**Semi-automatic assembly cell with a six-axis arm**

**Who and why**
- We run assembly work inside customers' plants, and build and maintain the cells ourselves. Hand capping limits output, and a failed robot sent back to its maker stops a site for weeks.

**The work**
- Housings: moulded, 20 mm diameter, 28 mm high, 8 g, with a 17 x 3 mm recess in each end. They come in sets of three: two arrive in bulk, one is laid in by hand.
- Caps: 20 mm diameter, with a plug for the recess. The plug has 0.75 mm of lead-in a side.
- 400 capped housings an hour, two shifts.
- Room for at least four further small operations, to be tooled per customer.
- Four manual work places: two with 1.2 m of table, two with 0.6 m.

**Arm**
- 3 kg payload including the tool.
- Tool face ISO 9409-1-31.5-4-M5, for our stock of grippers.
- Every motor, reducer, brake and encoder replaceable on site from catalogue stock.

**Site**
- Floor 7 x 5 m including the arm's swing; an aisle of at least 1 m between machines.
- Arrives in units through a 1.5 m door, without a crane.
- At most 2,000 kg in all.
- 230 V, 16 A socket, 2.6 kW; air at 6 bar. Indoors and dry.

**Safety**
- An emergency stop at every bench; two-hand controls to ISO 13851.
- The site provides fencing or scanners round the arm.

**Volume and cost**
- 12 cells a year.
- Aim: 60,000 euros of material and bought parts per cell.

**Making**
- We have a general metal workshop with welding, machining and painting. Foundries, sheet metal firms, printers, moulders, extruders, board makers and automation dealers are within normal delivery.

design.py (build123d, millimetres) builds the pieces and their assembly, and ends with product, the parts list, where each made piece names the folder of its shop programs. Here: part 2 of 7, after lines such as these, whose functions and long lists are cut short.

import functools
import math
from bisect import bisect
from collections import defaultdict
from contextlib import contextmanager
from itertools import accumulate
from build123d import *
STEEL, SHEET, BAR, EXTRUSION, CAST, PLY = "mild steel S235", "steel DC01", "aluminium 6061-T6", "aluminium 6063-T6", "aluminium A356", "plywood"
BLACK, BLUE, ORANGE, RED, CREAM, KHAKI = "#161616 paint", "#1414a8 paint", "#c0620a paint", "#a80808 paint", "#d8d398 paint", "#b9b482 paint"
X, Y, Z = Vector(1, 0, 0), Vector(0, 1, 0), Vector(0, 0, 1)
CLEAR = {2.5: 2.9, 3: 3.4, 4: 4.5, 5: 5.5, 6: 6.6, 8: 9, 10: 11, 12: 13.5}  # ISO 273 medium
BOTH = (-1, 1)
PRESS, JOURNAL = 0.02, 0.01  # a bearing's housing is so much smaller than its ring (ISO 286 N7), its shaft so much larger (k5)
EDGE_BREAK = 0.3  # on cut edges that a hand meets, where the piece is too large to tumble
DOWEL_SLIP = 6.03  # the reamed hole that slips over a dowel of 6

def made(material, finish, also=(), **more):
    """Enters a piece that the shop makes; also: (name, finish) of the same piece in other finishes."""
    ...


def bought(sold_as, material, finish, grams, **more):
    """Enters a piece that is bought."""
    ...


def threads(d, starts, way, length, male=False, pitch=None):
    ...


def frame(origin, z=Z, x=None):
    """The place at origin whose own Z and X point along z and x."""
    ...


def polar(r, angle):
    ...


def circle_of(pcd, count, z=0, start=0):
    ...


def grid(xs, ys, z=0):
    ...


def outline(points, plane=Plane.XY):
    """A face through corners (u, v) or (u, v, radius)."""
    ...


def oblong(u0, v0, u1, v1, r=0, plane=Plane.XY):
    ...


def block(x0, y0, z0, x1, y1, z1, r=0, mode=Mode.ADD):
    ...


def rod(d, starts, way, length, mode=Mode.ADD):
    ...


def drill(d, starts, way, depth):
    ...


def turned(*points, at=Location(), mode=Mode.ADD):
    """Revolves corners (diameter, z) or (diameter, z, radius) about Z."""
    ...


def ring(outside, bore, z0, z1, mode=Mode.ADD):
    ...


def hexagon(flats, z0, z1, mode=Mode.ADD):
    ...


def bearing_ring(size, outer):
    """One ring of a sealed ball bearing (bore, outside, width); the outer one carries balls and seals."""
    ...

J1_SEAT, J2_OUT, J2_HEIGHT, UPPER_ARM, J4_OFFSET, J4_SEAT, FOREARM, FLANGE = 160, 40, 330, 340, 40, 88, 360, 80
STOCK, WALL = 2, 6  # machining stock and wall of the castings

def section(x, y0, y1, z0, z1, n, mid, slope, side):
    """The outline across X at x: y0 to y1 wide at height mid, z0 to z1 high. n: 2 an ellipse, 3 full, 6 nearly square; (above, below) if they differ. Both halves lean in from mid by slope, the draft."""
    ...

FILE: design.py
def rounded(s, depth, how):
    """Rows that close the end s over depth: a "dome", a barrel about "y" or "z" (which narrows at its tip, for draft), or "flat" with an edge of that radius."""
    x, y0, y1, z0, z1, n, mid = s
    y, out = (y0 + y1) / 2, []
    for f in (0.12, 0.2, 0.3, 0.4, 0.5, 0.6, 0.7, 0.8, 0.87, 0.93, 0.97, 0.99, 1):
        fy, fz = {"dome": (f, f), "y": (1, f), "z": (f, 1 - (1 - f) ** 4 * 1.3), "flat": (1, 1)}[how]
        edge = abs(depth) * (1 - f) * (how == "flat")
        out.append((x + depth * (1 - math.sqrt(1 - f * f)), y + (y0 - y) * fy + edge, y + (y1 - y) * fy - edge, mid + (z0 - mid) * fz + edge, mid + (z1 - mid) * fz - edge, n, mid))
    return out


def even(rows):
    """Rows at even steps, on curves that pass through the given ones and never overshoot them: a loft through uneven sections bulges."""
    flat = [(*r[:5], *(r[5] if isinstance(r[5], tuple) else (r[5], r[5])), r[6]) for r in rows]
    steps = [math.hypot(b[0] - a[0], max(abs(v - u) for u, v in zip(a[1:5], b[1:5]))) for a, b in zip(flat, flat[1:])]
    rates = [[(v - u) / h for u, v in zip(a, b)] for a, b, h in zip(flat, flat[1:], steps)]
    slopes = [rates[0], *([2 * p * q / (p + q) if p * q > 0 else 0 for p, q in zip(a, b)] for a, b in zip(rates, rates[1:])), rates[-1]]
    out, count = [], min(max(round(sum(steps) / 15), 20), 40)
    for i in range(count):
        s, k = i * sum(steps) / (count - 1), 0
        while k < len(steps) - 1 and s > steps[k]:
            s, k = s - steps[k], k + 1
        t, h = s / steps[k], steps[k]
        r = [(1 + 2 * t) * (1 - t) ** 2 * a + t * (1 - t) ** 2 * h * p + t * t * (3 - 2 * t) * b + t * t * (t - 1) * h * q for a, b, p, q in zip(flat[k], flat[k + 1], slopes[k], slopes[k + 1])]
        out.append((*r[:5], (r[5], r[6]), r[7]))
    return out


def laid(rows, wall, start, end, past):
    rows = [(*r[:5], r[5] if len(r) > 5 else 2.5, r[6] if len(r) > 6 else (r[3] + r[4]) / 2) for r in rows]
    if wall:
        slope = lambda k, i: (rows[min(k + 1, len(rows) - 1)][i] - rows[max(k - 1, 0)][i]) / (rows[min(k + 1, len(rows) - 1)][0] - rows[max(k - 1, 0)][0])
        rows = [(r[0], *(r[i] + wall * math.hypot(1, slope(k, i)) * (1 if i % 2 else -1) for i in range(1, 5)), *r[5:]) for k, r in enumerate(rows)]
    for way, how in ((1, start), (-1, end)):
        first, rest = (rows[0], rows[1:]) if way > 0 else (rows[-1], rows[-2::-1])
        first = (first[0] + way * (wall if how else -past * bool(wall)), *first[1:])
        rows = ((rounded(first, way * max(how[0] - wall, 1), how[1]) if how else [first]) + rest)[::way]
    return even(rows)


def body(rows, wall=0.0, start=None, end=None, side=0, past=1.0, draft=1.5, at=Plane.XY):
    """A smooth solid along X through rows (x, y0, y1, z0, z1, n, mid); n and mid may be left off; mid = z0 (a flat bottom) is for solid bodies with square or dome ends only.
    start, end: (depth, "dome", "y", "z" or "flat") closes that end inside the first or last x, round or with an edge radius, and the next row lies further in than depth; None cuts it square and leaves it open.
    With wall: the room inside, which runs past an open end. side: 1 or -1 gives only what lies above or below mid; a room then reaches 1 past it, so that a half shell is the one less the other. at: where X, Y and Z lie."""
    rows = [(*r[:6], r[6] - side * bool(wall)) for r in laid(rows, wall, start, end, past)]
    near = [(rows[max(k - 1, 0)], rows[min(k + 1, len(rows) - 1)]) for k in range(len(rows))]
    steep = [min(math.hypot(1, max(abs(b[1] - a[1]), abs(b[2] - a[2])) / (b[0] - a[0])), 4) for a, b in near]
    return Solid.make_loft([at * section(*r, math.tan(math.radians(draft)) * s, side) for r, s in zip(rows, steep)])


# ---------------------------------------------------------------- drive cartridges
# Along their own Z: the reducer's flange seats on z = 0, its output looks up, and motor, brake and encoder follow below.
# Both rings of the rotor's bearing are pressed, so it has clearance C3 (ISO 5753).
class Large:  # J1, J2, J3: strain wave unit 25 and a 70 x 18 motor
    flange, flange_thick, flange_pcd, flange_screws, flange_thread, body = 115, 9, 102, 8, 5, 90
    output, output_face, output_pcd, output_thread, stub, bore = 76, 21, 57, 6, 35, 29
    stator, stack, winding, gap, rotor_bore, collar, slots = 70, 18, 5, 51, 40, 46, 18
    bearing, can_pcd, can_thread, can_screw, brake, brake_pcd, tube = (35, 47, 7), 79, 4, 55, 70, 62, (25, 1.5)


class Small:  # J4: strain wave unit 17 and a 50 x 14 motor
    flange, flange_thick, flange_pcd, flange_screws, flange_thread, body = 84, 7, 74, 6, 4, 64
    output, output_face, output_pcd, output_thread, stub, bore = 54, 20, 41, 4, 24, 19
    stator, stack, winding, gap, rotor_bore, collar, slots = 50, 14, 4, 35, 26, 33, 18
    bearing, can_pcd, can_thread, can_screw, brake, brake_pcd, tube = (25, 37, 7), 57, 3, 50, 50, 43, (16, 1)


REDUCER_BACK, STUB_END, STACK_TOP, PILOT = -27.5, -38, -42, 2
BRAKE_THICK, ENCODER_THICK, ENCODER_BOSS, BOARD_THICK, SET_SCREW_AT, SHAFT_FLAT = 12, 6, 3, 1.6, -33.5, 1
FIT = 0.04  # play of pilots and bonded seats
SPIGOT, LEAD_GROOVE, BRAKE_SINK = 3, (6, 4.5), 3.2  # the reducer's spigot centres the can; the motor's leads lie in the groove, below the link's bore
GAUGE = 5  # each joint is mastered by a pin gauge in reamed holes of this size, in the pose as drawn


def can_back(s):
    return STACK_TOP - s.stack - s.winding - 3 - s.bearing[2]


def encoder_top(s):
    return can_back(s) - BRAKE_THICK


def flange_holes(s, z=0):
    return circle_of(s.flange_pcd, s.flange_screws, z, 180 / s.flange_screws)


def output_holes(s, z=0):
    return circle_of(s.output_pcd, 6, z)


def can_holes(s, z=0):
    return circle_of(s.can_pcd, 4, z, 45)


def brake_holes(s, z=0):
    return circle_of(s.brake_pcd, 3, z, 30)


def encoder_holes(s, z=0):
    return circle_of(s.brake_pcd, 3, z, 90)


def can_earth(s):
    """The earth lug's place on the can's back; it points to the leads' groove."""
    return Rot(0, 0, 32) * frame(((s.brake + s.body - 1) / 4, 0, can_back(s)), -Z, -Y)


def reducer_housing(s):
    with BuildPart() as housing:
        turned((s.stub + 0.9, REDUCER_BACK), (s.body - 2, REDUCER_BACK), (s.body - FIT, REDUCER_BACK + 1), (s.body - FIT, 0), (s.flange, 0), (s.flange, s.flange_thick), (s.body, s.flange_thick),
               (s.body, s.output_face - 3), (s.output + 0.2, s.output_face - 3), (s.output + 0.2, 2), (s.stub + 0.9, 2))
        turned((s.stator - 6, REDUCER_BACK), (s.stator, REDUCER_BACK), (s.stator, REDUCER_BACK - SPIGOT + 0.5), (s.stator - 1, REDUCER_BACK - SPIGOT), (s.stator - 6, REDUCER_BACK - SPIGOT))
        drill(CLEAR[s.flange_thread], flange_holes(s), Z, s.flange_thick)
        drill(s.can_thread, can_holes(s, REDUCER_BACK), Z, 9)
    return housing.part


def reducer_output(s):
    with BuildPart() as output:
        turned((s.stub + 0.2, 2.1), (s.output - FIT, 2.1), (s.output - FIT, s.output_face - 0.5), (s.output - 1, s.output_face), (s.stub + 0.2, s.output_face))
        drill(s.output_thread, output_holes(s, s.output_face), -Z, 11)
    return output.part


def wave_generator(s):
    with BuildPart() as shaft:
        turned((s.bore, STUB_END), (s.stub - 1, STUB_END), (s.stub - FIT, STUB_END + 0.5), (s.stub - FIT, s.output_face - 1), (s.bore, s.output_face - 1))
    return shaft.part


def rotor_shaft(s):
    tail, seat, end = s.bearing[0], can_back(s) + s.bearing[2], encoder_top(s) - ENCODER_THICK - 1
    with BuildPart() as shaft:
        turned((s.stub + 1, REDUCER_BACK - 1.5), (s.collar, REDUCER_BACK - 1.5), (s.collar, STACK_TOP + 2), (s.rotor_bore - FIT, STACK_TOP + 2), (s.rotor_bore - FIT, seat), (tail + JOURNAL, seat), (tail + JOURNAL, end + 0.5), (tail - 1, end),
               (s.bore, end), (s.bore, STUB_END), (s.stub, STUB_END), (s.stub, REDUCER_BACK - 2))
        block(tail / 2 - SHAFT_FLAT, -tail, end, tail, tail, can_back(s) - 1, mode=Mode.SUBTRACT)  # drives the brake's hub
        for way in (X, Y):
            drill(4, [way * (s.collar / 2) + Z * SET_SCREW_AT], -way, (s.collar - s.stub) / 2 + 1)
    return shaft.part


def lead_way(s):
    """Where the motor's leads leave the can."""
    return Vector((s.body - 1) / 2 - LEAD_GROOVE[1], 0, STACK_TOP + s.winding + 3)


def motor_can(s):
    back, foot, outside = can_back(s), STACK_TOP - s.stack, s.body - 1
    with BuildPart() as can:
        turned((s.stator + 1, REDUCER_BACK), (outside, REDUCER_BACK), (outside, back + 0.5), (outside - 1, back), (s.bearing[1] + 1, back), (s.bearing[1] - PRESS, back + 0.5), (s.bearing[1] - PRESS, back + s.bearing[2]), (s.bearing[1] - 3, back + s.bearing[2]),
               (s.bearing[1] - 3, foot - s.winding - 1.5), (s.stator - 2, foot - s.winding - 1.5), (s.stator - 2, foot), (s.stator + FIT, foot), (s.stator + FIT, REDUCER_BACK - 0.5))
        drill(CLEAR[s.can_thread], can_holes(s, back), Z, REDUCER_BACK - back)
        drill(3, [*brake_holes(s, back), can_earth(s).position], Z, 7)
        half, mouth = LEAD_GROOVE[0] / 2, lead_way(s)
        extrude(outline([(-half, back), (half, back), (half, mouth.Z + half, half), (-half, mouth.Z + half, half)], Plane.YZ.offset(mouth.X)), LEAD_GROOVE[1], dir=X, mode=Mode.SUBTRACT)
        drill(5, [mouth], -X, mouth.X - s.stator / 2 + 1)
    return can.part


def stator(s):
    top, foot, inner, outer = STACK_TOP, STACK_TOP - s.stack, s.gap + 2.6, s.stator - 4
    with BuildPart() as iron:
        turned((s.gap, top), (inner, top), (inner, top + s.winding, 1), (outer, top + s.winding, 1), (outer, top), (s.stator, top), (s.stator, foot), (outer, foot), (outer, foot - s.winding, 1), (inner, foot - s.winding, 1), (inner, foot), (s.gap, foot))
        with Locations((0, 0, (top + foot) / 2)), PolarLocations(s.gap / 2, s.slots):
            Box(2.4, 1.2, s.stack, mode=Mode.SUBTRACT)
    return iron.part


def rotor(s):
    with BuildPart() as magnets:
        ring(s.gap - 1.2, s.rotor_bore, STACK_TOP - s.stack - 2, STACK_TOP + 2)
    return magnets.part


def brake_body(s):
    top, hub = can_back(s), s.bearing[0] + 6
    with BuildPart() as coil:
        turned((hub + 1, top), (s.brake, top), (s.brake, top - BRAKE_THICK), (hub + 1, top - BRAKE_THICK), (hub + 1, top - 5.05), (s.brake_pcd - 5, top - 5.05), (s.brake_pcd - 5, top - 1.95), (hub + 1, top - 1.95))
        drill(CLEAR[3], brake_holes(s, top), -Z, BRAKE_THICK)
        drill(6, brake_holes(s, encoder_top(s)), Z, BRAKE_SINK)
        drill(3, encoder_holes(s, encoder_top(s)), Z, 6.5)
    return coil.part


def brake_disc(s):
    top, tail = can_back(s), s.bearing[0]
    with BuildPart() as disc:
        turned((0, top - 1.5), (tail + 6, top - 1.5), (tail + 6, top - 2), (s.brake_pcd - 6, top - 2), (s.brake_pcd - 6, top - 5), (tail + 6, top - 5), (tail + 6, top - 10), (0, top - 10))
        with BuildSketch(Plane.XY.offset(top)):
            Circle((tail + FIT) / 2)
            with Locations((tail - SHAFT_FLAT + FIT / 2, 0)):
                Rectangle(tail, tail, mode=Mode.SUBTRACT)
        extrude(amount=-BRAKE_THICK, mode=Mode.SUBTRACT)
    return disc.part


def encoder_head(s):
    top = encoder_top(s)
    with BuildPart() as head:
        ring(s.brake, s.bearing[0] + 11, top - ENCODER_THICK, top)
        rod(6, encoder_holes(s, top - ENCODER_THICK), -Z, ENCODER_BOSS)
        drill(CLEAR[3], encoder_holes(s, top), -Z, ENCODER_THICK + ENCODER_BOSS)
    return head.part


def encoder_ring(s):
    with BuildPart() as scale_ring:
        ring(s.bearing[0] + 10, s.bearing[0] + FIT, encoder_top(s) - ENCODER_THICK, encoder_top(s) - 1)
    return scale_ring.part


def tube_end(s):
    return encoder_top(s) - ENCODER_THICK - 3


def cable_tube(s, wall):
    with BuildPart() as tube:
        ring(s.tube[0], s.tube[0] - 2 * s.tube[1], tube_end(s), s.output_face + wall)
    return tube.part


def tube_bush(s):
    """Rounds the end of a cable tube, which lies at z = 0."""
    seat = s.tube[0] - 2 * s.tube[1] + 0.04
    with BuildPart() as bush:
        turned((seat - 1.6, -6), (seat - 0.6, -6), (seat, -5), (seat, 0), (s.tube[0] - 0.4, 0), (s.tube[0] - 0.4, 2), (seat - 1.6, 2, 1.4))
    return bush.part


LARGE_REDUCER = "strain wave reducer, hollow high-torque unit 25 with crossed roller bearing and seals, 100 to 1, 87 N m, peak 204, bore 29"
LARGE_MOTOR = "frameless servo motor 70 x 18, bore 40, 1.25 N m, peak 3.5, 4000 rpm at 300 V, 520 W"
LARGE_BRAKE, LARGE_ENCODER = "spring-applied ring brake 2 N m, 24 V 9 W, bore 35", "absolute multi-turn ring encoder, 19 bit, bore 35"


@bought(LARGE_REDUCER, "alloy steel", "grey steel", 1350, threads=threads(Large.can_thread, can_holes(Large, REDUCER_BACK), Z, 9))
def make_large_reducer_housing():
    return reducer_housing(Large)


@bought(LARGE_REDUCER, "bearing steel", "bright steel", 430, threads=threads(Large.output_thread, output_holes(Large, Large.output_face), -Z, 11))
def make_large_reducer_output():
    return reducer_output(Large)


@bought(LARGE_REDUCER, "alloy steel", "bright steel", 170)
def make_large_wave_generator():
    return wave_generator(Large)


@bought(LARGE_MOTOR, "laminated silicon steel", "copper", 275)
def make_large_stator():
    return stator(Large)


@bought(LARGE_MOTOR, "steel with neodymium magnets", "nickel", 112)
def make_large_rotor():
    return rotor(Large)


@bought(LARGE_BRAKE, "mild steel S235", "zinc steel", 210, threads=threads(3, encoder_holes(Large, encoder_top(Large)), Z, 6.5))
def make_large_brake_body():
    return brake_body(Large)


@bought(LARGE_BRAKE, "steel with linings", "black steel", 35)
def make_large_brake_disc():
    return brake_disc(Large)


@bought(LARGE_ENCODER, "PBT", "black plastic", 35)
def make_large_encoder_head():
    return encoder_head(Large)


@bought(LARGE_ENCODER, "steel", "steel", 22)
def make_large_encoder_ring():
    return encoder_ring(Large)


@bought("ball bearing 61807-2RS C3, 35 x 47 x 7", "bearing steel", "steel", 10)
def make_large_bearing_inner():
    return bearing_ring(Large.bearing, False)


@bought("ball bearing 61807-2RS C3, 35 x 47 x 7", "bearing steel", "steel", 19)
def make_large_bearing_outer():
    return bearing_ring(Large.bearing, True)


@made("alloy steel 42CrMo4", "steel")
def make_large_rotor_shaft():
    return rotor_shaft(Large)


@made(BAR, "aluminium")
def make_large_motor_can():
    return motor_can(Large)


@made(BAR, "aluminium")
def make_large_cable_tube():
    return cable_tube(Large, BASE_ROOF)


@bought("push-in nylon edge bush for a bore of 22", "PA6", "white plastic", 0.7)
def make_large_tube_bush():
    return tube_bush(Large)


SMALL_REDUCER = "strain wave reducer, hollow unit 17 with crossed roller bearing and seals, 80 to 1, 22 N m, peak 43, bore 19"
SMALL_MOTOR = "frameless servo motor 50 x 14, bore 26, 0.42 N m, peak 1.2, 3800 rpm at 300 V, 160 W"
SMALL_BRAKE, SMALL_ENCODER = "spring-applied ring brake 0.6 N m, 24 V 6 W, bore 25", "absolute multi-turn ring encoder, 18 bit, bore 25"


@bought(SMALL_REDUCER, "alloy steel", "grey steel", 680, threads=threads(Small.can_thread, can_holes(Small, REDUCER_BACK), Z, 9))
def make_small_reducer_housing():
    return reducer_housing(Small)


@bought(SMALL_REDUCER, "bearing steel", "bright steel", 210, threads=threads(Small.output_thread, output_holes(Small, Small.output_face), -Z, 11))
def make_small_reducer_output():
    return reducer_output(Small)


@bought(SMALL_REDUCER, "alloy steel", "bright steel", 80)
def make_small_wave_generator():
    return wave_generator(Small)


@bought(SMALL_MOTOR, "laminated silicon steel", "copper", 115)
def make_small_stator():
    return stator(Small)


@bought(SMALL_MOTOR, "steel with neodymium magnets", "nickel", 52)
def make_small_rotor():
    return rotor(Small)


@bought(SMALL_BRAKE, "mild steel S235", "zinc steel", 100, threads=threads(3, encoder_holes(Small, encoder_top(Small)), Z, 6.5))
def make_small_brake_body():
    return brake_body(Small)


@bought(SMALL_BRAKE, "steel with linings", "black steel", 18)
def make_small_brake_disc():
    return brake_disc(Small)


@bought(SMALL_ENCODER, "PBT", "black plastic", 18)
def make_small_encoder_head():
    return encoder_head(Small)


@bought(SMALL_ENCODER, "steel", "steel", 15)
def make_small_encoder_ring():
    return encoder_ring(Small)


@bought("ball bearing 61805-2RS C3, 25 x 37 x 7", "bearing steel", "steel", 8)
def make_small_bearing_inner():
    return bearing_ring(Small.bearing, False)


@bought("ball bearing 61805-2RS C3, 25 x 37 x 7", "bearing steel", "steel", 14)
def make_small_bearing_outer():
    return bearing_ring(Small.bearing, True)


@made("alloy steel 42CrMo4", "steel")
def make_small_rotor_shaft():
    return rotor_shaft(Small)


@made(BAR, "aluminium")
def make_small_motor_can():
    return motor_can(Small)


@made(BAR, "aluminium")
def make_small_cable_tube():
    return cable_tube(Small, ELBOW_WALL)


@bought("push-in nylon edge bush for a bore of 14", "PA6", "white plastic", 0.4)
def make_small_tube_bush():
    return tube_bush(Small)


JOINT_BOARD, BOARD_PLUGS = (84, 38), 31  # outside, bore; the plugs' radius


@made("FR4", "green")
def make_joint_board():
    """Joins the harness to encoder and brake, and switches the brake."""
    with BuildPart() as board:
        ring(*JOINT_BOARD, 0, BOARD_THICK)
        drill(3.2, encoder_holes(Large), Z, BOARD_THICK)
    return board.part


# ---------------------------------------------------------------- base
BASE_PLATE, BASE_BOLTS, BASE_THICK, COLUMN = 180, 150, 14, (150, 140)
BASE_TOP, BASE_ROOF = J1_SEAT - 2, 11
J1_OUTPUT = J1_SEAT - Large.output_face
WELL = Large.flange + 5
BASE_BOX, BASE_WINDOW, BASE_LID = (124, 135, 135), (80, 76), (108, 106, 3)  # the box behind: wide, back from J1, high
BASE_WINDOW_AT = 68
BASE_BOLT_HOLES = grid((-BASE_BOLTS / 2, BASE_BOLTS / 2), (-BASE_BOLTS / 2, BASE_BOLTS / 2))
BASE_PINS, BASE_PIN, DIAMOND = [(-80, 0, 0), (80, 0, 0)], (6, 16), (1, 4)  # a round and a diamond pin; the diamond's lands, and its width between them
DIAMOND_SHANK, DIAMOND_PRESS = 8, 0.02  # ISO 286 p6 in H7; wider than its head, so the deck holds it in the blind hole
LID_SCREWS = grid((-47, 47), (-45, 45))
PORT_FACE, PORT_Y = -59, -106  # the sockets stand in the box's side
PORTS = {"air": (12, 1, 18, 24), "signal": (16, 1.5, 22, 50), "power": (20, 1.5, 28, 82), "release": (12, 1, 18, 112)}  # thread, pitch, spot face, height
STOP_BLOCK, STOP_TONGUE, STOP_AT = (50, 12, 12), (15, 40), -80  # wide, thick, high; the stop bolt meets it at 169 degrees each way
STOP_SCREWS, STOP_BOLT, STOP_SLEEVE = grid((-17, 17), [STOP_AT], BASE_BOX[2]), Vector(0, 69, 6), (14, 16)
STOP_TAPPED = 17  # the tap's lead ends beyond the stop bolt's tip
BASE_GAUGE, TURRET_GAUGE = Vector(-71, 0, BASE_TOP - 8), Vector(-70, 0, 6)
BASE_EARTH = Vector(0, -112, BASE_BOX[2])  # on the box's top


def port(name):
    return frame((PORT_FACE, PORT_Y, PORTS[name][3]), -X, Y)


def tapered(low, high):
    loft([low, high], ruled=True)


@functools.cache
def base_body():
    wide, back, high = BASE_BOX
    half = BASE_PLATE / 2
    with BuildPart() as base:
        tapered(oblong(-half, -half, half, half, 15, Plane.XY.offset(-STOCK)), oblong(0.5 - half, 0.5 - half, half - 0.5, half - 0.5, 14.5, Plane.XY.offset(BASE_THICK)))
        turned((0, 0), (COLUMN[0] + 12, 0), (COLUMN[0] + 12, BASE_THICK - 1), (COLUMN[0], BASE_THICK + 6), (COLUMN[1], BASE_TOP + STOCK), (WELL - 4, BASE_TOP + STOCK), (WELL - 6, J1_OUTPUT + PILOT + STOCK, 3), (0, J1_OUTPUT + PILOT + STOCK))
        side = lambda grow, z: oblong(-wide / 2 - grow, -back - STOCK - grow - 4, wide / 2 + grow, -20, 8 + grow, Plane.XY.offset(z))
        loft([side(0, -STOCK), side(-3, high - 8), side(-7, high)], ruled=True)
    return base.part


@functools.cache
def base_room():
    wide, back, high = BASE_BOX
    roof = J1_OUTPUT - BASE_ROOF - STOCK
    with BuildPart() as room:
        turned((0, -STOCK), (COLUMN[0] - 2 * WALL, -STOCK), (COLUMN[1] - 2 * WALL, roof + 6, 6), (90, roof + 6), (80, roof), (0, roof))
        tapered(oblong(WALL - wide / 2, 8 - back, wide / 2 - WALL, -20, 6, Plane.XY.offset(-STOCK)), oblong(WALL + 3 - wide / 2, 8 - back, wide / 2 - WALL - 3, -20, 6, Plane.XY.offset(high - 8)))
        extrude(oblong(-BASE_WINDOW[0] / 2, BASE_WINDOW_AT - BASE_WINDOW[1] / 2, BASE_WINDOW[0] / 2, BASE_WINDOW_AT + BASE_WINDOW[1] / 2, 10, Plane.XZ.offset(back - 10)), 30, dir=-Y)
    return room.part


def seat_output(s, at, wall, well, depth):
    """At a reducer's output face, which looks along at's Z: the well for its flange, the pilot, and the screws' holes and seat."""
    turned((0, -depth), (well, -depth), (well, -PILOT), (s.output, -PILOT), (s.output, 0), (0, 0), at=at, mode=Mode.SUBTRACT)
    way = Plane(at).z_dir
    drill(CLEAR[s.output_thread], [(at * Pos(p)).position for p in output_holes(s)], way, wall)
    drill(s.output_pcd + 2 * s.output_thread + 1, [at.position + way * wall], way, STOCK + 1)


def seat_flange(s, at, wall):
    """At a reducer's seat: its bore and the tapped holes for its flange."""
    way = -Plane(at).z_dir
    drill(s.body, [at.position], way, wall + 1)
    drill(s.flange_thread, [(at * Pos(p)).position for p in flange_holes(s)], way, wall + 1)


def face_off(origin, way):
    split(bisect_by=Plane(origin, z_dir=way), keep=Keep.BOTTOM)


@made(CAST, RED)
def make_arm_base():
    back = BASE_BOX[1]
    with BuildPart() as base:
        add(base_body())
        add(base_room(), mode=Mode.SUBTRACT)
        face_off((0, 0, 0), -Z)
        face_off((0, 0, BASE_TOP), Z)
        face_off((0, -back, 0), -Y)
        seat_output(Large, frame((0, 0, J1_OUTPUT), -Z, X), BASE_ROOF, WELL, 30)
        chamfer(base.edges().group_by(Axis.Z)[-1], EDGE_BREAK)
        drill(Large.tube[0] + 0.1, [(0, 0, BASE_TOP)], -Z, 40)
        drill(CLEAR[10], BASE_BOLT_HOLES, Z, BASE_THICK)
        drill(18, [(x, y, BASE_THICK - 1) for x, y, _ in BASE_BOLT_HOLES], Z, 3)
        for d, at in zip((BASE_PIN[0], DIAMOND_SHANK), BASE_PINS):
            drill(d, [at], Z, 9)
        drill(4, [(x, -back, BASE_WINDOW_AT + z) for x, z, _ in LID_SCREWS], Y, 9)
        for name, (d, _, spot, _) in PORTS.items():
            drill(spot, [port(name).position], -X, 4)
            drill(d, [port(name).position], X, 7)
        drill(6, STOP_SCREWS, -Z, 9)
        drill(4, [BASE_EARTH], -Z, 9)
        drill(GAUGE, [BASE_GAUGE], X, 7)
    return base.part


@bought("diamond locating pin, small head 6 x 8 on a shank 8 p6 x 8, hardened and ground", "steel", "bright steel", 4.1)
def make_diamond_pin():
    """Its lands lie on Y: it clocks the base, and gives way along the line to the round dowel."""
    (d, long), (land, wide), shank = BASE_PIN, DIAMOND, DIAMOND_SHANK + DIAMOND_PRESS
    with BuildPart() as pin:
        turned((0, 0), (shank - 1, 0), (shank, 0.5), (shank, long / 2), (d, long / 2), (d, long - 0.5), (d - 1, long), (0, long))
        for s in BOTH:
            relief = [(s * land / 2, -d / 2), (s * wide / 2, 0), (s * land / 2, d / 2), (s * d, d / 2), (s * d, -d / 2)]
            extrude(outline(relief, Plane.XY.offset(long / 2)), long, dir=Z, mode=Mode.SUBTRACT)
    return pin.part


BATTERY_BOARD, BATTERY_SCREWS, BATTERY_SPACER, BATTERY_PLUGS = (64, 50), grid((-27, 27), (-20, 20)), 8, grid((-24, 24), [0])


@made("aluminium 5052-H32", RED)
def make_base_lid():
    wide, high, thick = BASE_LID
    with BuildPart() as lid:
        block(-wide / 2, -high / 2, 0, wide / 2, high / 2, thick, 7)
        drill(CLEAR[4], LID_SCREWS, Z, thick)
        drill(CLEAR[3], BATTERY_SCREWS, Z, thick)
    return lid.part


@made("FR4", "green")
def make_battery_board():
    """Joins the controller's cable to the harness, and keeps the encoders' count while the power is off."""
    with BuildPart() as board:
        block(-BATTERY_BOARD[0] / 2, -BATTERY_BOARD[1] / 2, 0, BATTERY_BOARD[0] / 2, BATTERY_BOARD[1] / 2, BOARD_THICK, 2)
        drill(3.2, BATTERY_SCREWS, Z, BOARD_THICK)
    return board.part


HARNESS_LAY = 6.5  # radius of the circle that the cables lie on
PORT_STUD, SOCKET_OUT, PLUG_OUT = 8, 18, 58


def port_thread(name):
    return threads(PORTS[name][0], [(0, 0, 0)], -Z, PORT_STUD, True, PORTS[name][1])


def socket(name):
    """Screws into the wall at z = 0; the plug's nut runs on its collar."""
    d = PORTS[name][0]
    with BuildPart() as shell:
        turned((0, -PORT_STUD), (d, -PORT_STUD), (d, 0), (d + 3, 0), (d + 3, SOCKET_OUT), (0, SOCKET_OUT))
        hexagon(d + 3, 0, 5)
    return shell.part


def plug(name):
    d = PORTS[name][0]
    with BuildPart() as shell:
        turned((d + 3, 8), (d + 6, 8), (d + 6, 26), (d + 2, 28), (d + 2, PLUG_OUT - 8), (d - 4, PLUG_OUT), (0, PLUG_OUT), (0, SOCKET_OUT), (d + 3, SOCKET_OUT))
    return shell.part


def collar_thread(name, male):
    return threads(PORTS[name][0] + 3, [(0, 0, 8)], Z, SOCKET_OUT - 8, male, 1)


@bought("keyed circular socket M23, 19 poles, 300 V 10 A, earth first", "zinc", "nickel", 45, threads=port_thread("power") + collar_thread("power", True))
def make_power_socket():
    return socket("power")


@bought("keyed circular plug M23, 19 poles, 300 V 10 A, earth first", "zinc", "nickel", 90, threads=collar_thread("power", False))
def make_power_plug():
    return plug("power")


@bought("keyed circular socket M19, 8 poles, screened, 24 V 4 A", "zinc", "nickel", 28, threads=port_thread("signal") + collar_thread("signal", True))
def make_signal_socket():
    return socket("signal")


@bought("keyed circular plug M19, 8 poles, screened, 24 V 4 A", "zinc", "nickel", 55, threads=collar_thread("signal", False))
def make_signal_plug():
    return plug("signal")


@bought("push-in bulkhead union M12 x 1 for 4 mm hose", "brass", "nickel", 16, threads=port_thread("air"))
def make_air_union():
    with BuildPart() as union:
        turned((0, -PORT_STUD), (12, -PORT_STUD), (12, 0), (10, 0), (10, SOCKET_OUT), (0, SOCKET_OUT))
        hexagon(14, 0, 5)
        Hole(2.1)
    return union.part


RELEASE_BUTTON = "sealed push button M12 x 1 with guard ring, 1 NO, 24 V 3 A"


@bought(RELEASE_BUTTON, "stainless steel 303", "steel", 12, threads=port_thread("release"))
def make_release_button_body():
    with BuildPart() as button:
        turned((0, -PORT_STUD), (12, -PORT_STUD), (12, 0), (14, 0), (14, 8), (9, 8), (9, 2), (0, 2))
        hexagon(15, 0, 3)
        drill(9, [(0, 0, 2)], Z, 6)
    return button.part


@bought(RELEASE_BUTTON, "PC", "black plastic", 0.4)
def make_release_button_cap():
    with BuildPart() as cap:
        turned((0, 2), (8.9, 2), (8.9, 7, 1), (0, 7))
    return cap.part


@made(STEEL, "black steel")
def make_stop_block():
    """The mechanical stop of J1."""
    (wide, thick, high), (tongue, top) = STOP_BLOCK, STOP_TONGUE
    with BuildPart() as stop:
        half = [(wide / 2, 0), (wide / 2, high), (tongue / 2, high, 2), (tongue / 2, top, 2)]
        extrude(outline(half + [(-p[0], *p[1:]) for p in half[::-1]], Plane.XZ), thick / 2, both=True)
        drill(CLEAR[6], [(x, 0, 0) for x, _, _ in STOP_SCREWS], Z, high)
    return stop.part


@bought("buffer sleeve 14 x 16, polyurethane on a steel bush, bore 8.4", "steel with polyurethane", "black plastic", 6)
def make_stop_sleeve():
    with BuildPart() as sleeve:
        ring(STOP_SLEEVE[0], 8.4, 0, STOP_SLEEVE[1])
    return sleeve.part


@bought("hexagon standoff M3 x 8, tapped through", "brass", "nickel", 1.3, threads=threads(3, [(0, 0, 0)], Z, BATTERY_SPACER))
def make_standoff():
    with BuildPart() as standoff:
        hexagon(5.5, 0, BATTERY_SPACER)
        Hole(1.5)
    return standoff.part


# ---------------------------------------------------------------- turret and elbow: each has a barrel for a cartridge and a support bearing
BARREL, DRIVE_FACE, SUPPORT_FACE, BARREL_END = 136, 64, -62, 12
SUPPORT_BEARING, BARREL_PORT = (70, 90, 10), 86  # 61814; board, encoder and brake come out through the port behind it
TURRET_ROWS = [(-STOCK, -70, 70, -70, 70, 2, 0), (25, -70, 72, -70, 70, 2, 0), (65, -66, 82, -64, 64, 2.2, 0), (105, -57, 93, -58, 58, 2.6, 0), (145, -40, 98, -55, 55, 3, 0), (185, -14, 92, -52, 52, 3, 0)]
ELBOW_ROWS = [(-70, -2, 82, -42, 42, 2, 0), (-45, -14, 90, -49, 49, 2.3, 0), (0, -30, 98, -55, 55, 2.8, 0), (45, -24, 97, -56, 56, 2.4, 0), (75, -13, 93, -53, 53, 2, 0), (J4_SEAT, -13, 93, -53, 53, 2, 0)]
ELBOW_BACK, ELBOW_PORT, ELBOW_WALL, NOSE_WELL = -68, 56, 12, Small.flange + 6
J4_OUTPUT = J4_SEAT - Small.output_face
CAP_SCREWS = circle_of(70, 3, 0, 90)
BARREL_GAUGE, NOSE_GAUGE, FOREARM_GAUGE = Vector(SUPPORT_FACE, 55), Vector(0, J4_SEAT - 10, J4_OFFSET + 53), Vector(0, 5, 53)
ALONG_Z, ALONG_Y = Plane((0, 0, 0), x_dir=Z, z_dir=-X), Plane((0, 0, 0), x_dir=Y, z_dir=X)
J2_IN_TURRET = Vector(0, J2_OUT, J2_HEIGHT - J1_SEAT)


def barrel(centre):
    turned((0, SUPPORT_FACE - STOCK), (BARREL - 4, SUPPORT_FACE - STOCK), (BARREL, 0), (BARREL - 4, DRIVE_FACE + STOCK), (0, DRIVE_FACE + STOCK), at=frame(centre, X, Y))


def barrel_room(centre, past=0):
    inside, left, right = BARREL - 2 * WALL - 3, SUPPORT_FACE + BARREL_END, DRIVE_FACE - BARREL_END
    low, high = SUPPORT_FACE - STOCK - past, DRIVE_FACE + STOCK + past
    turned((0, low), (BARREL_PORT - 2 * STOCK, low), (BARREL_PORT - 2 * STOCK, left), (inside, left, 4), (inside, right, 4), (Large.body - 2 * STOCK, right), (Large.body - 2 * STOCK, high), (0, high), at=frame(centre, X, Y))


def machine_barrel(centre):
    drill(BARREL + 4, [centre + X * DRIVE_FACE], X, 5)
    drill(BARREL + 4, [centre + X * SUPPORT_FACE], -X, 5)
    seat_flange(Large, frame(centre + X * DRIVE_FACE, X, Y), BARREL_END)
    drill(SUPPORT_BEARING[1] - PRESS, [centre + X * SUPPORT_FACE], X, SUPPORT_BEARING[2])
    drill(BARREL_PORT, [centre + X * SUPPORT_FACE], X, BARREL_END + 1)
    drill(GAUGE, [centre + BARREL_GAUGE], X, 7)


@functools.cache
def turret_body():
    with BuildPart() as turret:
        add(body(TURRET_ROWS, at=ALONG_Z))
        barrel(J2_IN_TURRET)
    return turret.part


@functools.cache
def turret_room(past=0):
    with BuildPart() as room:
        add(body([(BARREL_END, *TURRET_ROWS[0][1:]), *TURRET_ROWS[1:]], WALL, past=0, at=ALONG_Z))
        barrel_room(J2_IN_TURRET, past)
        rod(Large.body - 2 * STOCK, [(0, 0, -STOCK - past)], Z, 30 + past)
    return room.part


@made(CAST, RED)
def make_turret():
    with BuildPart() as turret:
        add(turret_body())
        add(turret_room(1), mode=Mode.SUBTRACT)
        face_off((0, 0, 0), -Z)
        seat_flange(Large, frame((0, 0, 0), -Z, X), BARREL_END)
        machine_barrel(J2_IN_TURRET)
        drill(STOP_SLEEVE[0] + 2, [STOP_BOLT], Y, 4)
        drill(8, [STOP_BOLT], -Y, STOP_TAPPED)
        drill(GAUGE, [TURRET_GAUGE - X], X, 8)
    return turret.part


@functools.cache
def elbow_body():
    with BuildPart() as elbow:
        add(body(ELBOW_ROWS, at=ALONG_Y))
        barrel(Vector())
    return elbow.part


@functools.cache
def elbow_rooms(past=0):
    """The room round the J3 cartridge, and the well for the J4 reducer's flange."""
    floor = J4_OUTPUT - ELBOW_WALL - STOCK
    with BuildPart() as room:
        add(body([(ELBOW_BACK + 9, -7, 86, -45, 45, 2.1, 0), *ELBOW_ROWS[1:3], (floor, -20, 95, -55, 55, 2.3, 0)], WALL, past=0, at=ALONG_Y))
        barrel_room(Vector(), past)
        rod(ELBOW_PORT, [(0, ELBOW_BACK - STOCK - past, J4_OFFSET)], Y, 30 + past)
        drill(58, [(0, floor, J4_OFFSET)], Y, 20)  # pad for the J4 screws
    with BuildPart() as well:
        rod(NOSE_WELL - 2 * STOCK, [(0, J4_OUTPUT + PILOT + STOCK, J4_OFFSET)], Y, J4_SEAT - J4_OUTPUT - PILOT - STOCK + past)
    return room.part, well.part


@made(CAST, RED)
def make_elbow():
    with BuildPart() as elbow:
        add(elbow_body())
        add(elbow_rooms(1), mode=Mode.SUBTRACT)
        face_off((0, ELBOW_BACK, 0), -Y)
        face_off((0, J4_SEAT - 2, 0), Y)
        machine_barrel(Vector())
        seat_output(Small, frame((0, J4_OUTPUT, J4_OFFSET), -Y, X), ELBOW_WALL, NOSE_WELL, 30)
        drill(Small.tube[0] + 0.1, [(0, J4_SEAT, J4_OFFSET)], -Y, 40)
        drill(4, [(x, ELBOW_BACK, J4_OFFSET + z) for x, z, _ in CAP_SCREWS], Y, 8)
        drill(GAUGE, [NOSE_GAUGE + Z], -Z, 6)
    return elbow.part


@made("PA12", RED)
def make_elbow_cap():
    with BuildPart() as cap:
        turned((84, 0), (82, 8, 6), (50, 14, 40), (0, 14), (0, 11.5), (49, 11.5, 30), (60, 9), (60, 0))
        drill(CLEAR[4], CAP_SCREWS, Z, 14)
        drill(8.5, [(x, y, 4) for x, y, _ in CAP_SCREWS], Z, 14)
    return cap.part


TRUNNION_FLANGE, TRUNNION_SCREWS = (92, 4), circle_of(82, 4, 0, 45)
TRUNNION_PLAY = 0.025  # ISO 286 g6 in the bearing


@made(BAR, "aluminium")
def make_trunnion():
    """Carries the support cheek in its bearing; the harness passes through it. It slides in by hand, and is bonded with medium retaining compound, which a puller parts."""
    seat, reach = SUPPORT_BEARING[0] - TRUNNION_PLAY, SUPPORT_FACE - SUPPORT_FLOOR + SUPPORT_BEARING[2]
    with BuildPart() as trunnion:
        turned((seat - 6, -TRUNNION_FLANGE[1]), (TRUNNION_FLANGE[0], -TRUNNION_FLANGE[1]), (TRUNNION_FLANGE[0], 0), (seat, 0), (seat, reach - 0.5), (seat - 1, reach), (seat - 6, reach), (seat - 9, reach - 1.5), (seat - 9, 1.5 - TRUNNION_FLANGE[1]))
        drill(CLEAR[4], TRUNNION_SCREWS, -Z, TRUNNION_FLANGE[1])
    return trunnion.part


@bought("ball bearing 61814-2RS, 70 x 90 x 10", "bearing steel", "steel", 50)
def make_support_bearing_inner():
    return bearing_ring(SUPPORT_BEARING, False)


@bought("ball bearing 61814-2RS, 70 x 90 x 10", "bearing steel", "steel", 90)
def make_support_bearing_outer():
    return bearing_ring(SUPPORT_BEARING, True)


# ---------------------------------------------------------------- upper arm: two cheeks and a bridge
CHEEK_END, CHEEK_WAIST, CHEEK_RIM, CHEEK_COVER = BARREL / 2, 50, 92, 11
DRIVE_CHEEK, SUPPORT_CHEEK, SUPPORT_FLOOR = DRIVE_FACE + 1, SUPPORT_FACE - 1, SUPPORT_FACE - 8
J2_OUTPUT = DRIVE_FACE + Large.output_face
BRIDGE, BRIDGE_END = (-44, 110, 14, 230), 10  # from y, z to y, z; set back so that the forearm can fold down
BRIDGE_SCREWS, BRIDGE_PINS = grid((-25, -5), (132, 208)), grid([-15], (155, 185))
COVER_SCREWS = [(0, -57, 0), (0, UPPER_ARM + 57, 0), *grid((-46, 46), (90, UPPER_ARM - 90))]
HUBS = (0, UPPER_ARM)
CHEEK_EARTH = (22, UPPER_ARM / 2, 0)


def cheek_outline(inset, plane):
    """Two round ends, at v = 0 and v = UPPER_ARM, and a hollow waist."""
    r, middle = CHEEK_END - inset, UPPER_ARM / 2
    hollow = (CHEEK_WAIST ** 2 + middle ** 2 - CHEEK_END ** 2) / (2 * (CHEEK_END - CHEEK_WAIST))
    u, v = polar(r, math.degrees(math.atan2(middle, CHEEK_WAIST + hollow)))
    marks = [(-u, v), (0, -r), (u, v), (CHEEK_WAIST - inset, middle), (u, UPPER_ARM - v), (0, UPPER_ARM + r), (-u, UPPER_ARM - v), (inset - CHEEK_WAIST, middle), (-u, v)]
    return plane.location * Face(Wire([Edge.make_three_point_arc(*marks[k:k + 3]) for k in (0, 2, 4, 6)]))


def across(x):
    return Plane.YZ.offset(x)


def at_x(x, holes):
    return [(x, y, z) for y, z, _ in holes]


def bridge_outline(inset, x):
    return oblong(BRIDGE[0] + inset, BRIDGE[1] + inset, BRIDGE[2] - inset, BRIDGE[3] - inset, 20 - inset, across(x))


@functools.cache
def drive_cheek_body():
    with BuildPart() as cheek:
        tapered(cheek_outline(1, across(DRIVE_CHEEK)), cheek_outline(0, across(CHEEK_RIM + STOCK)))
        tapered(bridge_outline(0, DRIVE_CHEEK), bridge_outline(3, SUPPORT_CHEEK - STOCK))
        for z in HUBS:
            turned((0, DRIVE_CHEEK), (WELL - 4, DRIVE_CHEEK), (WELL - 6, J2_OUTPUT - PILOT - STOCK, 3), (0, J2_OUTPUT - PILOT - STOCK), at=frame((0, 0, z), X, Y), mode=Mode.SUBTRACT)
    return cheek.part


@functools.cache
def drive_cheek_room(past=0):
    with BuildPart() as room:
        extrude(cheek_outline(WALL, across(DRIVE_CHEEK + 5)), CHEEK_RIM + STOCK + past - DRIVE_CHEEK - 5, dir=X)
        drill(WELL + 12, [(0, 0, z) for z in HUBS], X, 200)
        drill(14, at_x(0, COVER_SCREWS[2:]), X, 200)
        tapered(bridge_outline(5.5, DRIVE_CHEEK + 6), bridge_outline(8, SUPPORT_CHEEK + BRIDGE_END))
    return room.part


@made(CAST, RED)
def make_drive_cheek():
    with BuildPart() as cheek:
        add(drive_cheek_body())
        add(drive_cheek_room(1), mode=Mode.SUBTRACT)
        face_off((CHEEK_RIM, 0, 0), X)
        face_off((SUPPORT_CHEEK, 0, 0), -X)
        for z in HUBS:
            seat_output(Large, frame((J2_OUTPUT, 0, z), X, Y), CHEEK_RIM - J2_OUTPUT, WELL, 30)
        drill(4, at_x(CHEEK_RIM, COVER_SCREWS), -X, 10)
        drill(6, at_x(SUPPORT_CHEEK, BRIDGE_SCREWS + BRIDGE_PINS), X, BRIDGE_END)
    return cheek.part


@functools.cache
def support_cheek_body():
    with BuildPart() as cheek:
        tapered(cheek_outline(1, across(SUPPORT_CHEEK + STOCK)), cheek_outline(0, across(-CHEEK_RIM - STOCK)))
    return cheek.part


@functools.cache
def support_cheek_room(past=0):
    with BuildPart() as room:
        extrude(cheek_outline(WALL, across(SUPPORT_FLOOR + 2)), CHEEK_RIM + STOCK + past + SUPPORT_FLOOR + 2, dir=-X)
        drill(14, at_x(0, COVER_SCREWS), -X, 200)
        drill(TRUNNION_FLANGE[0] + 2, [(0, 0, z) for z in HUBS], -X, STOCK - SUPPORT_FLOOR)  # pads
        drill(16, at_x(0, [*BRIDGE_SCREWS, CHEEK_EARTH]), -X, STOCK - SUPPORT_FLOOR)
        rod(SUPPORT_BEARING[0] - 2 * STOCK, [(SUPPORT_CHEEK + STOCK + past, 0, z) for z in HUBS], -X, 20 + past)
    return room.part

@made(CAST, RED)
def make_support_cheek():
    with BuildPart() as cheek:
        add(support_cheek_body())
        add(support_cheek_room(1), mode=Mode.SUBTRACT)
        face_off((-CHEEK_RIM, 0, 0), -X)
        face_off((SUPPORT_CHEEK, 0, 0), X)
        chamfer(cheek.faces().sort_by(Axis.X)[-1].outer_wire().edges(), EDGE_BREAK)
        drill(TRUNNION_FLANGE[0] + 4, [(SUPPORT_FLOOR, 0, z) for z in HUBS], -X, STOCK + 1)
        drill(18, at_x(SUPPORT_FLOOR, [*BRIDGE_SCREWS, CHEEK_EARTH]), -X, STOCK + 1)
        drill(4, at_x(SUPPORT_CHEEK, [CHEEK_EARTH]), -X, 10)
        drill(GAUGE, [BARREL_GAUGE + Z * hub for hub in HUBS], -X, 8)
        drill(SUPPORT_BEARING[0] + FIT, [(SUPPORT_CHEEK, 0, z) for z in HUBS], -X, 10)
        drill(4, [(SUPPORT_CHEEK, y, z + hub) for y, z, _ in TRUNNION_SCREWS for hub in HUBS], -X, 10)
        drill(CLEAR[6], at_x(SUPPORT_CHEEK, BRIDGE_SCREWS), -X, 10)
        drill(DOWEL_SLIP, at_x(SUPPORT_CHEEK, BRIDGE_PINS), -X, 10)
        drill(4, at_x(-CHEEK_RIM, COVER_SCREWS), X, 10)
    return cheek.part


COVER_NEST = Rot(0, 0, -45)  # the cover is sintered on edge, corner to corner in the chamber
COVER_HOLE = 4.8  # ISO 273 coarse, for the scatter of the long sintered piece


@made("PA12", RED)
def make_cheek_cover():
    level = lambda z: Plane(COVER_NEST * Pos(0, 0, z))
    seats = [(COVER_NEST * Pos(p)).position for p in COVER_SCREWS]
    with BuildPart() as cover:
        loft([cheek_outline(inset, level(z)) for inset, z in ((0, 0), (1.2, 4), (5.5, 8.5), (16, CHEEK_COVER))])
        with BuildPart(mode=Mode.SUBTRACT):
            loft([cheek_outline(inset, level(z)) for inset, z in ((2.5, 0), (3.5, 3), (7.5, 6.4), (17, CHEEK_COVER - 2.5))])
            drill(13, seats, Z, CHEEK_COVER)
        drill(COVER_HOLE, seats, Z, CHEEK_COVER)
        drill(8.5, [p + Z * 4 for p in seats], Z, CHEEK_COVER)
    return cover.part


# ---------------------------------------------------------------- forearm: its own origin is the J4 reducer's seat
J5_AT, BELT_CENTRES, FORK_ROOT, FORK_GAP, FORK_FACE = FOREARM - J4_SEAT, 98, 62, 62, 40
J5_MOTOR_AT = J5_AT - BELT_CENTRES
FORK_ENDS, WRIST_COVER, BELT_COVER = (42, 38), 17, 33  # radii about J5 and about its motor; the covers' heights
FOREARM_ROWS = [(-STOCK, -53, 53, -53, 53, 2, 0), (22, -53, 53, -53, 53, 2, 0), (70, -49, 49, -47, 47, 2.2, 0), (115, -45, 45, -41, 41, 2.6, 0), (150, -43, 43, -37.5, 37.5, 3, 0), (J5_AT - FORK_ROOT - 2, -37, 37, -35, 35, 3.4, 0)]
FOREARM_FLOOR, WRIST_BEARING, HOSE_OUT = 10, (45, 58, 7), 130  # the gripper's hose leaves below
WRIST_COVER_SCREWS = [(J5_AT - 56, s * 31, 0) for s in BOTH] + [(J5_AT + 26, s * 26, 0) for s in BOTH]
WRIST_COVER_BOSS, WRIST_COVER_RECESS, WRIST_COVER_SEAT = 10, 6.4, 4  # round the screws' heads, and the height that they bear at
WRIST_GAUGE = 36  # behind J5


class Flat17:  # J5: flat strain wave unit 17
    flange, flange_thick, pcd, body, output, output_face, output_thread = 62, 14, 56, 48, 38, 12.5, 4
    holes, output_holes, pin = circle_of(pcd, 6, 0, 30), circle_of(24, 6, 0, 30), (12, 0, 0)


class Flat14:  # J6: flat strain wave unit 14
    flange, flange_thick, pcd, body, output, output_face, output_thread = 55, 14, 49, 42, 36, 11, 3
    holes, output_holes, recess = circle_of(pcd, 6, 0, 30), circle_of(24, 8, 0, 22.5), (40, 1.5)


class Servo:  # J5, J6: a round motor with brake and encoder
    size, length, pilot, pcd, shaft, shaft_long = 40, 85, 20, 30, 8, 28


SERVO_HOLES = circle_of(Servo.pcd, 4, 0, 45)
SLIDE_HOLES, SLIDE_PLATE = circle_of(53, 4, 0, 45), 3


def fork_outline(inset, plane):
    big, small = FORK_ENDS[0] - inset, FORK_ENDS[1] - inset
    lean = math.degrees(math.asin((big - small) / BELT_CENTRES))
    a, b = Vector(J5_AT, 0) + polar(big, 90 + lean), Vector(J5_MOTOR_AT, 0) + polar(small, 90 + lean)
    flip = lambda p: Vector(p.X, -p.Y)
    edges = [Edge.make_line(b, a), Edge.make_three_point_arc(a, (J5_AT + big, 0), flip(a)), Edge.make_line(flip(a), flip(b)), Edge.make_three_point_arc(flip(b), (J5_MOTOR_AT - small, 0), b)]
    return plane.location * Face(Wire(edges))


@functools.cache
def forearm_body():
    with BuildPart() as forearm:
        add(body(FOREARM_ROWS, at=ALONG_Y))
        loft([fork_outline(0, across(-FORK_FACE - STOCK)), fork_outline(-1.2, across(0)), fork_outline(0, across(FORK_FACE + STOCK))], ruled=True)
    return forearm.part


@functools.cache
def forearm_rooms(past=0):
    """The room for the J4 cartridge and the J5 motor, and the fork's gap."""
    out = FORK_FACE + STOCK + past
    with BuildPart() as room:
        add(body([(FOREARM_FLOOR, *FOREARM_ROWS[0][1:]), *FOREARM_ROWS[1:-1], (J5_AT - FORK_ROOT - 8, -38, 38, -36, 36, 3.4, 0)], WALL, past=0, at=ALONG_Y))
        rod(Small.body - 2 * STOCK, [(0, -STOCK - past, 0)], Y, 20 + past)
        rod(Servo.size + 4, [(0, J5_MOTOR_AT, 0)], X, out)
        extrude(oblong(J5_MOTOR_AT - 30, -25, J5_MOTOR_AT + 24, 25, 20, across(0)), out, dir=-X)
    with BuildPart() as gap:
        extrude(oblong(-FORK_GAP / 2, J5_AT - FORK_ROOT, FORK_GAP / 2, J5_AT + FORK_ENDS[0] + 6 + past, 4), FORK_ENDS[0] + 4 + past, both=True)
    return room.part, gap.part


@made(CAST, RED)
def make_forearm():
    with BuildPart() as forearm:
        add(forearm_body())
        add(forearm_rooms(1), mode=Mode.SUBTRACT)
        face_off((0, 0, 0), -Y)
        for s in BOTH:
            extrude(fork_outline(-2, across(s * FORK_FACE)), 10, dir=X * s, mode=Mode.SUBTRACT)
            drill(3, at_x(s * FORK_FACE, WRIST_COVER_SCREWS), -X * s, 9)
        seat_flange(Small, frame((0, 0, 0), -Y, X), FOREARM_FLOOR)
        drill(Flat17.body, [(0, J5_AT, 0)], X, FORK_FACE)
        drill(3, [(FORK_FACE, J5_AT + y, z) for y, z, _ in Flat17.holes], -X, 9)
        drill(3, [(FORK_FACE, J5_MOTOR_AT + y, z) for y, z, _ in SLIDE_HOLES], -X, 8)
        drill(WRIST_BEARING[1] - 3, [(0, J5_AT, 0)], -X, FORK_FACE)
        drill(WRIST_BEARING[1] - PRESS, [(-FORK_FACE, J5_AT, 0)], X, WRIST_BEARING[2])
        drill(5.5, [(0, HOSE_OUT, 0)], -Z, 50)
        drill(GAUGE, [FOREARM_GAUGE + Z], -Z, 7)
        drill(GAUGE, [(0, J5_AT - WRIST_GAUGE, 0)], -X, FORK_FACE)
    return forearm.part


def cut_screw_recesses(wide, z, high):
    """Round at the rear screws; at the front ones they run out through the cover's flank."""
    with BuildSketch(Plane.XY.offset(z)) as recesses:
        with Locations(*WRIST_COVER_SCREWS[:2]):
            Circle(wide / 2)
        for x, y, _ in WRIST_COVER_SCREWS[2:]:
            SlotCenterPoint(Vector(x, y) + Vector(x - J5_AT, y).normalized() * wide, (x, y), wide)
    extrude(recesses.sketch, high, dir=Z, mode=Mode.SUBTRACT)


def fork_cover(high):
    levels = lambda top, insets: [fork_outline(inset, Plane.XY.offset(share * top)) for inset, share in zip(insets, (0, 0.4, 0.8, 1))]
    with BuildPart() as cover:
        loft(levels(high, (0, 1, 5, 15)))
        with BuildPart(mode=Mode.SUBTRACT):
            loft(levels(high - 2.5, (2.5, 3.4, 7, 16)))
            cut_screw_recesses(WRIST_COVER_BOSS, 0, high)
        drill(CLEAR[3], WRIST_COVER_SCREWS, Z, high)
        cut_screw_recesses(WRIST_COVER_RECESS, WRIST_COVER_SEAT, high)
    return cover.part


@made("PA12", RED)
def make_wrist_cover():
    """Over the harness and the trunnion."""
    return fork_cover(WRIST_COVER)


@made("PA12", RED)
def make_belt_cover():
    return fork_cover(BELT_COVER)


def flat_housing(f):
    with BuildPart() as housing:
        turned((12.2, -f.flange_thick), (f.flange, -f.flange_thick), (f.flange, 0), (f.body - FIT, 0), (f.body - FIT, 8), (f.body - 1, 8.5), (f.output + 0.2, 8.5), (f.output + 0.2, 2), (12.2, 2))
        drill(CLEAR[3], f.holes, -Z, f.flange_thick)
    return housing.part


def flat_output(f):
    with BuildPart() as output:
        turned((12.2, 2.1), (f.output - FIT, 2.1), (f.output - FIT, f.output_face - 0.3), (f.output - 0.6, f.output_face), (12.2, f.output_face))
        drill(f.output_thread, [(x, y, f.output_face) for x, y, _ in f.output_holes], -Z, 8)
    return output.part


def flat_threads(f):
    return threads(f.output_thread, [(x, y, f.output_face) for x, y, _ in f.output_holes], -Z, 8)


J5_REDUCER = "strain wave reducer, flat unit 17 with input shaft and crossed roller bearing, 100 to 1, 16 N m, peak 37"
J6_REDUCER = "strain wave reducer, flat unit 14 with crossed roller bearing and set screw hub, 80 to 1, 5.4 N m, peak 19"
WAVE_HUB, WAVE_SCREW = 16, -Flat14.flange_thick - 3  # the J6 wave generator's hub, and its set screw's height


@bought(J5_REDUCER, "alloy steel", "grey steel", 345)
def make_j5_reducer_housing():
    return flat_housing(Flat17)


@bought(J5_REDUCER, "bearing steel", "bright steel", 80, threads=flat_threads(Flat17))
def make_j5_reducer_output():
    with BuildPart() as output:
        add(flat_output(Flat17))
        drill(3, [Vector(Flat17.pin) + Z * Flat17.output_face], -Z, 5)
    return output.part


@bought(J5_REDUCER, "alloy steel", "bright steel", 30)
def make_j5_wave_generator():
    back = -Flat17.flange_thick - 1
    with BuildPart() as shaft:
        turned((0, -Servo.shaft_long), (Servo.shaft, -Servo.shaft_long), (Servo.shaft, back), (12, back), (12, 9), (0, 9))
        block(Servo.shaft / 2 - 0.5, -4, -Servo.shaft_long, 5, 4, back, mode=Mode.SUBTRACT)  # flat for the pulley's screw
    return shaft.part


@bought(J6_REDUCER, "alloy steel", "black steel", 265)
def make_j6_reducer_housing():
    with BuildPart() as housing:
        add(flat_housing(Flat14))
        drill(Flat14.recess[0], [(0, 0, -Flat14.flange_thick)], Z, Flat14.recess[1] + 0.2)
    return housing.part


@bought(J6_REDUCER, "bearing steel", "bright steel", 60, threads=flat_threads(Flat14))
def make_j6_reducer_output():
    return flat_output(Flat14)


@bought(J6_REDUCER, "alloy steel", "bright steel", 18, threads=threads(3, [(Servo.shaft / 2, 0, WAVE_SCREW)], X, (WAVE_HUB - Servo.shaft) / 2))
def make_j6_wave_generator():
    with BuildPart() as hub:
        turned((Servo.shaft + FIT, WAVE_SCREW - 2.5), (WAVE_HUB, WAVE_SCREW - 2.5), (WAVE_HUB, WAVE_SCREW + 4), (12, WAVE_SCREW + 4), (12, 9), (Servo.shaft + FIT, 9))
        drill(3, [(0, 0, WAVE_SCREW)], X, WAVE_HUB)
    return hub.part


SERVO = "brushless servo motor, round, 40 x 85 with 24 V spring brake and multi-turn encoder, 48 V 100 W, 0.2 N m, peak 0.7, 5000 rpm"


@bought(SERVO, "aluminium", "black paint", 430, threads=threads(3, SERVO_HOLES, -Z, 6))
def make_wrist_motor_case():
    with BuildPart() as case:
        turned((0, -Servo.length), (Servo.size - 4, -Servo.length), (Servo.size - 4, 18 - Servo.length), (Servo.size, 18 - Servo.length), (Servo.size, 0), (Servo.pilot - FIT, 0), (Servo.pilot - FIT, 2), (Servo.shaft + 0.1, 2), (Servo.shaft + 0.1, -8), (20.2, -8), (20.2, -40), (0, -40))
        drill(3, SERVO_HOLES, -Z, 6)
    return case.part


@bought(SERVO, "steel", "bright steel", 80)
def make_wrist_motor_shaft():
    with BuildPart() as shaft:
        turned((0, -39.9), (20, -39.9), (20, -8.1), (Servo.shaft, -8.1), (Servo.shaft, Servo.shaft_long), (0, Servo.shaft_long))
        block(Servo.shaft / 2 - 0.5, -4, 3, 5, 4, Servo.shaft_long, mode=Mode.SUBTRACT)
    return shaft.part


@made("aluminium 5052-H32", "aluminium")
def make_belt_motor_plate():
    """Slides to tighten the J5 belt."""
    with BuildPart() as plate:
        block(-25, -24, 0, 25, 24, SLIDE_PLATE, 6)
        drill(Servo.pilot + 0.4, [(0, 0, 0)], Z, SLIDE_PLATE)
        drill(CLEAR[3], SERVO_HOLES, Z, SLIDE_PLATE)
        with BuildSketch(), Locations(*SLIDE_HOLES):
            SlotCenterToCenter(2, CLEAR[3])
        extrude(amount=SLIDE_PLATE, mode=Mode.SUBTRACT)
    return plate.part


class WristBelt:
    pitch, teeth, wide, hub, bore, back, depth = 2, 30, 6, 5, 8, 0.9, 0.75


def pulley_radius(b):
    return b.pitch * b.teeth / (2 * math.pi) - 0.13 * b.pitch


def pulley(b):
    """Hub from z = 0, then flange, teeth and flange; one M3 set screw along X."""
    r, top = pulley_radius(b), b.hub + b.wide + 1.5
    with BuildPart() as wheel:
        turned((b.bore + FIT, 0), (2 * r + 3, 0), (2 * r + 3, b.hub + 0.5), (2 * r, b.hub + 0.5), (2 * r, top), (2 * r + 3, top), (2 * r + 3, top + 0.5), (b.bore + FIT, top + 0.5))
        with Locations((0, 0, (b.hub + 0.5 + top) / 2)), PolarLocations(r, b.teeth):
            Box(2 * b.depth, 0.55 * b.pitch, b.wide + 1, mode=Mode.SUBTRACT)
        drill(3, [(0, 0, b.hub / 2)], X, r + 2)
    return wheel.part


def belt_loop(r, thick, wide, centres):
    with BuildPart() as belt:
        with BuildSketch(), Locations((centres / 2, 0)):
            SlotCenterToCenter(centres, 2 * (r + thick))
            SlotCenterToCenter(centres, 2 * r, mode=Mode.SUBTRACT)
        extrude(amount=wide / 2, both=True)
    return belt.part


def pulley_thread(b):
    return threads(3, [(b.bore / 2, 0, b.hub / 2)], X, pulley_radius(b) + 1.5 - b.bore / 2)


@bought("toothed pulley 2GT, 30 teeth, short hub, bore 8", "aluminium", "aluminium", 10, threads=pulley_thread(WristBelt))
def make_wrist_pulley():
    return pulley(WristBelt)


@bought("toothed belt 2GT, 6 wide, 256 long", "rubber", "black rubber", 2, flexible=True)
def make_wrist_belt():
    return belt_loop(pulley_radius(WristBelt), WristBelt.back, WristBelt.wide, BELT_CENTRES)


@bought("ball bearing 61809-2RS, 45 x 58 x 7", "bearing steel", "steel", 15)
def make_wrist_bearing_inner():
    return bearing_ring(WRIST_BEARING, False)


@bought("ball bearing 61809-2RS, 45 x 58 x 7", "bearing steel", "steel", 25)
def make_wrist_bearing_outer():
    return bearing_ring(WRIST_BEARING, True)


# ---------------------------------------------------------------- wrist and gripper: along their own Z, from J5
WRIST_SIZE, WRIST_NOSE, WRIST_BACK, WRIST_FRONT, WRIST_ROOM, ADAPTER = 68, 57, -55, 39, 42, 6
WRIST_FLAT, WRIST_SEAT, WRIST_PORT, WRIST_LEADS = 29, 24.5, 32, (6, 25.5, 12)  # the leads' channel: wide, out to, down to
WRIST_PILOT, HAND_GAUGE = FORK_FACE - Flat17.output_face, Vector(WRIST_FLAT, 0, 31)
WRIST_PIN, WRIST_PIN_SEAT, WRIST_PIN_OUT = (3, 8), 2.97, 3  # ISO 2338 h8: tight in the housing, it passes the fork and slips into the J5 reducer's H7 hole
J6_MOTOR, J6_SEAT = WRIST_FRONT - PILOT, WRIST_FRONT + ADAPTER + Flat14.flange_thick
ADAPTER_SEAT, ADAPTER_TOP = 4.5, PILOT + ADAPTER + Flat14.recess[1]
J6_CLOCK = Rot(0, 0, 60)  # the adapter's access hole looks past the fork
WRIST_TRUNNION_SCREWS, JACKING_HOLES = circle_of(38.5, 4, 0, 45), circle_of(38.5, 2, 0, 90)
TOOL_FLANGE = FLANGE - J6_SEAT - Flat14.output_face
TOOL_HOLES, TOOL_PIN = circle_of(31.5, 4, 0, 45), (15.75, 0, 0)  # ISO 9409-1-31.5-4-M5
TOOL_PLATE, GRIPPER, GRIPPER_EARS, JAW_STROKE, JAW_AT, FINGER = 10, (40, 34, 55), 25, 5, 13, 62
FINGER_ROOT, FINGER_SECTION, VEE, VEE_PAD = GRIPPER[2] + 1, (12, 7, 3), (14, 120), 8  # wide, thick at root and tip; the open vee's apex and angle; the pad's length
TOOL_POINT = FLANGE + TOOL_PLATE + GRIPPER[2] + FINGER - 4


@made(BAR, RED)
def make_wrist_housing():
    floor, (wide, out, down) = J6_MOTOR - Servo.length - 2, WRIST_LEADS
    with BuildPart() as wrist:
        turned((0, WRIST_BACK), (WRIST_SIZE - 12, WRIST_BACK, 12), (WRIST_SIZE, -28, 30), (WRIST_SIZE, 17, 20), (WRIST_NOSE, 31, 15), (WRIST_NOSE, WRIST_FRONT), (WRIST_ROOM + 1, WRIST_FRONT), (WRIST_ROOM, WRIST_FRONT - 0.5), (WRIST_ROOM, floor), (0, floor))
        for s in BOTH:
            face_off((s * WRIST_FLAT, 0, 0), X * s)
        drill(3, [(x, y, WRIST_FRONT) for x, y, _ in Flat14.holes], -Z, 11)
        drill(WRIST_PORT, [(-WRIST_FLAT, 0, 0)], X, WRIST_FLAT + WRIST_SEAT)
        drill(Flat17.output, [(WRIST_PILOT, 0, 0)], X, WRIST_FLAT - WRIST_PILOT)
        for d, holes in ((CLEAR[4], Flat17.output_holes), (WRIST_PIN_SEAT, [Flat17.pin])):
            drill(d, [(0, y, z) for z, y, _ in holes], X, WRIST_FLAT)
        drill(3, at_x(-WRIST_FLAT, WRIST_TRUNNION_SCREWS), X, 8)
        extrude(outline([(-out, -wide / 2, wide / 2), (0, -wide / 2), (0, wide / 2), (-out, wide / 2, wide / 2)], Plane.XY.offset(down)), WRIST_FRONT - down, dir=Z, mode=Mode.SUBTRACT)
        drill(GAUGE, [(-WRIST_FLAT, 0, -WRIST_GAUGE)], X, 5)
        drill(GAUGE, [HAND_GAUGE], -X, 5)
    return wrist.part
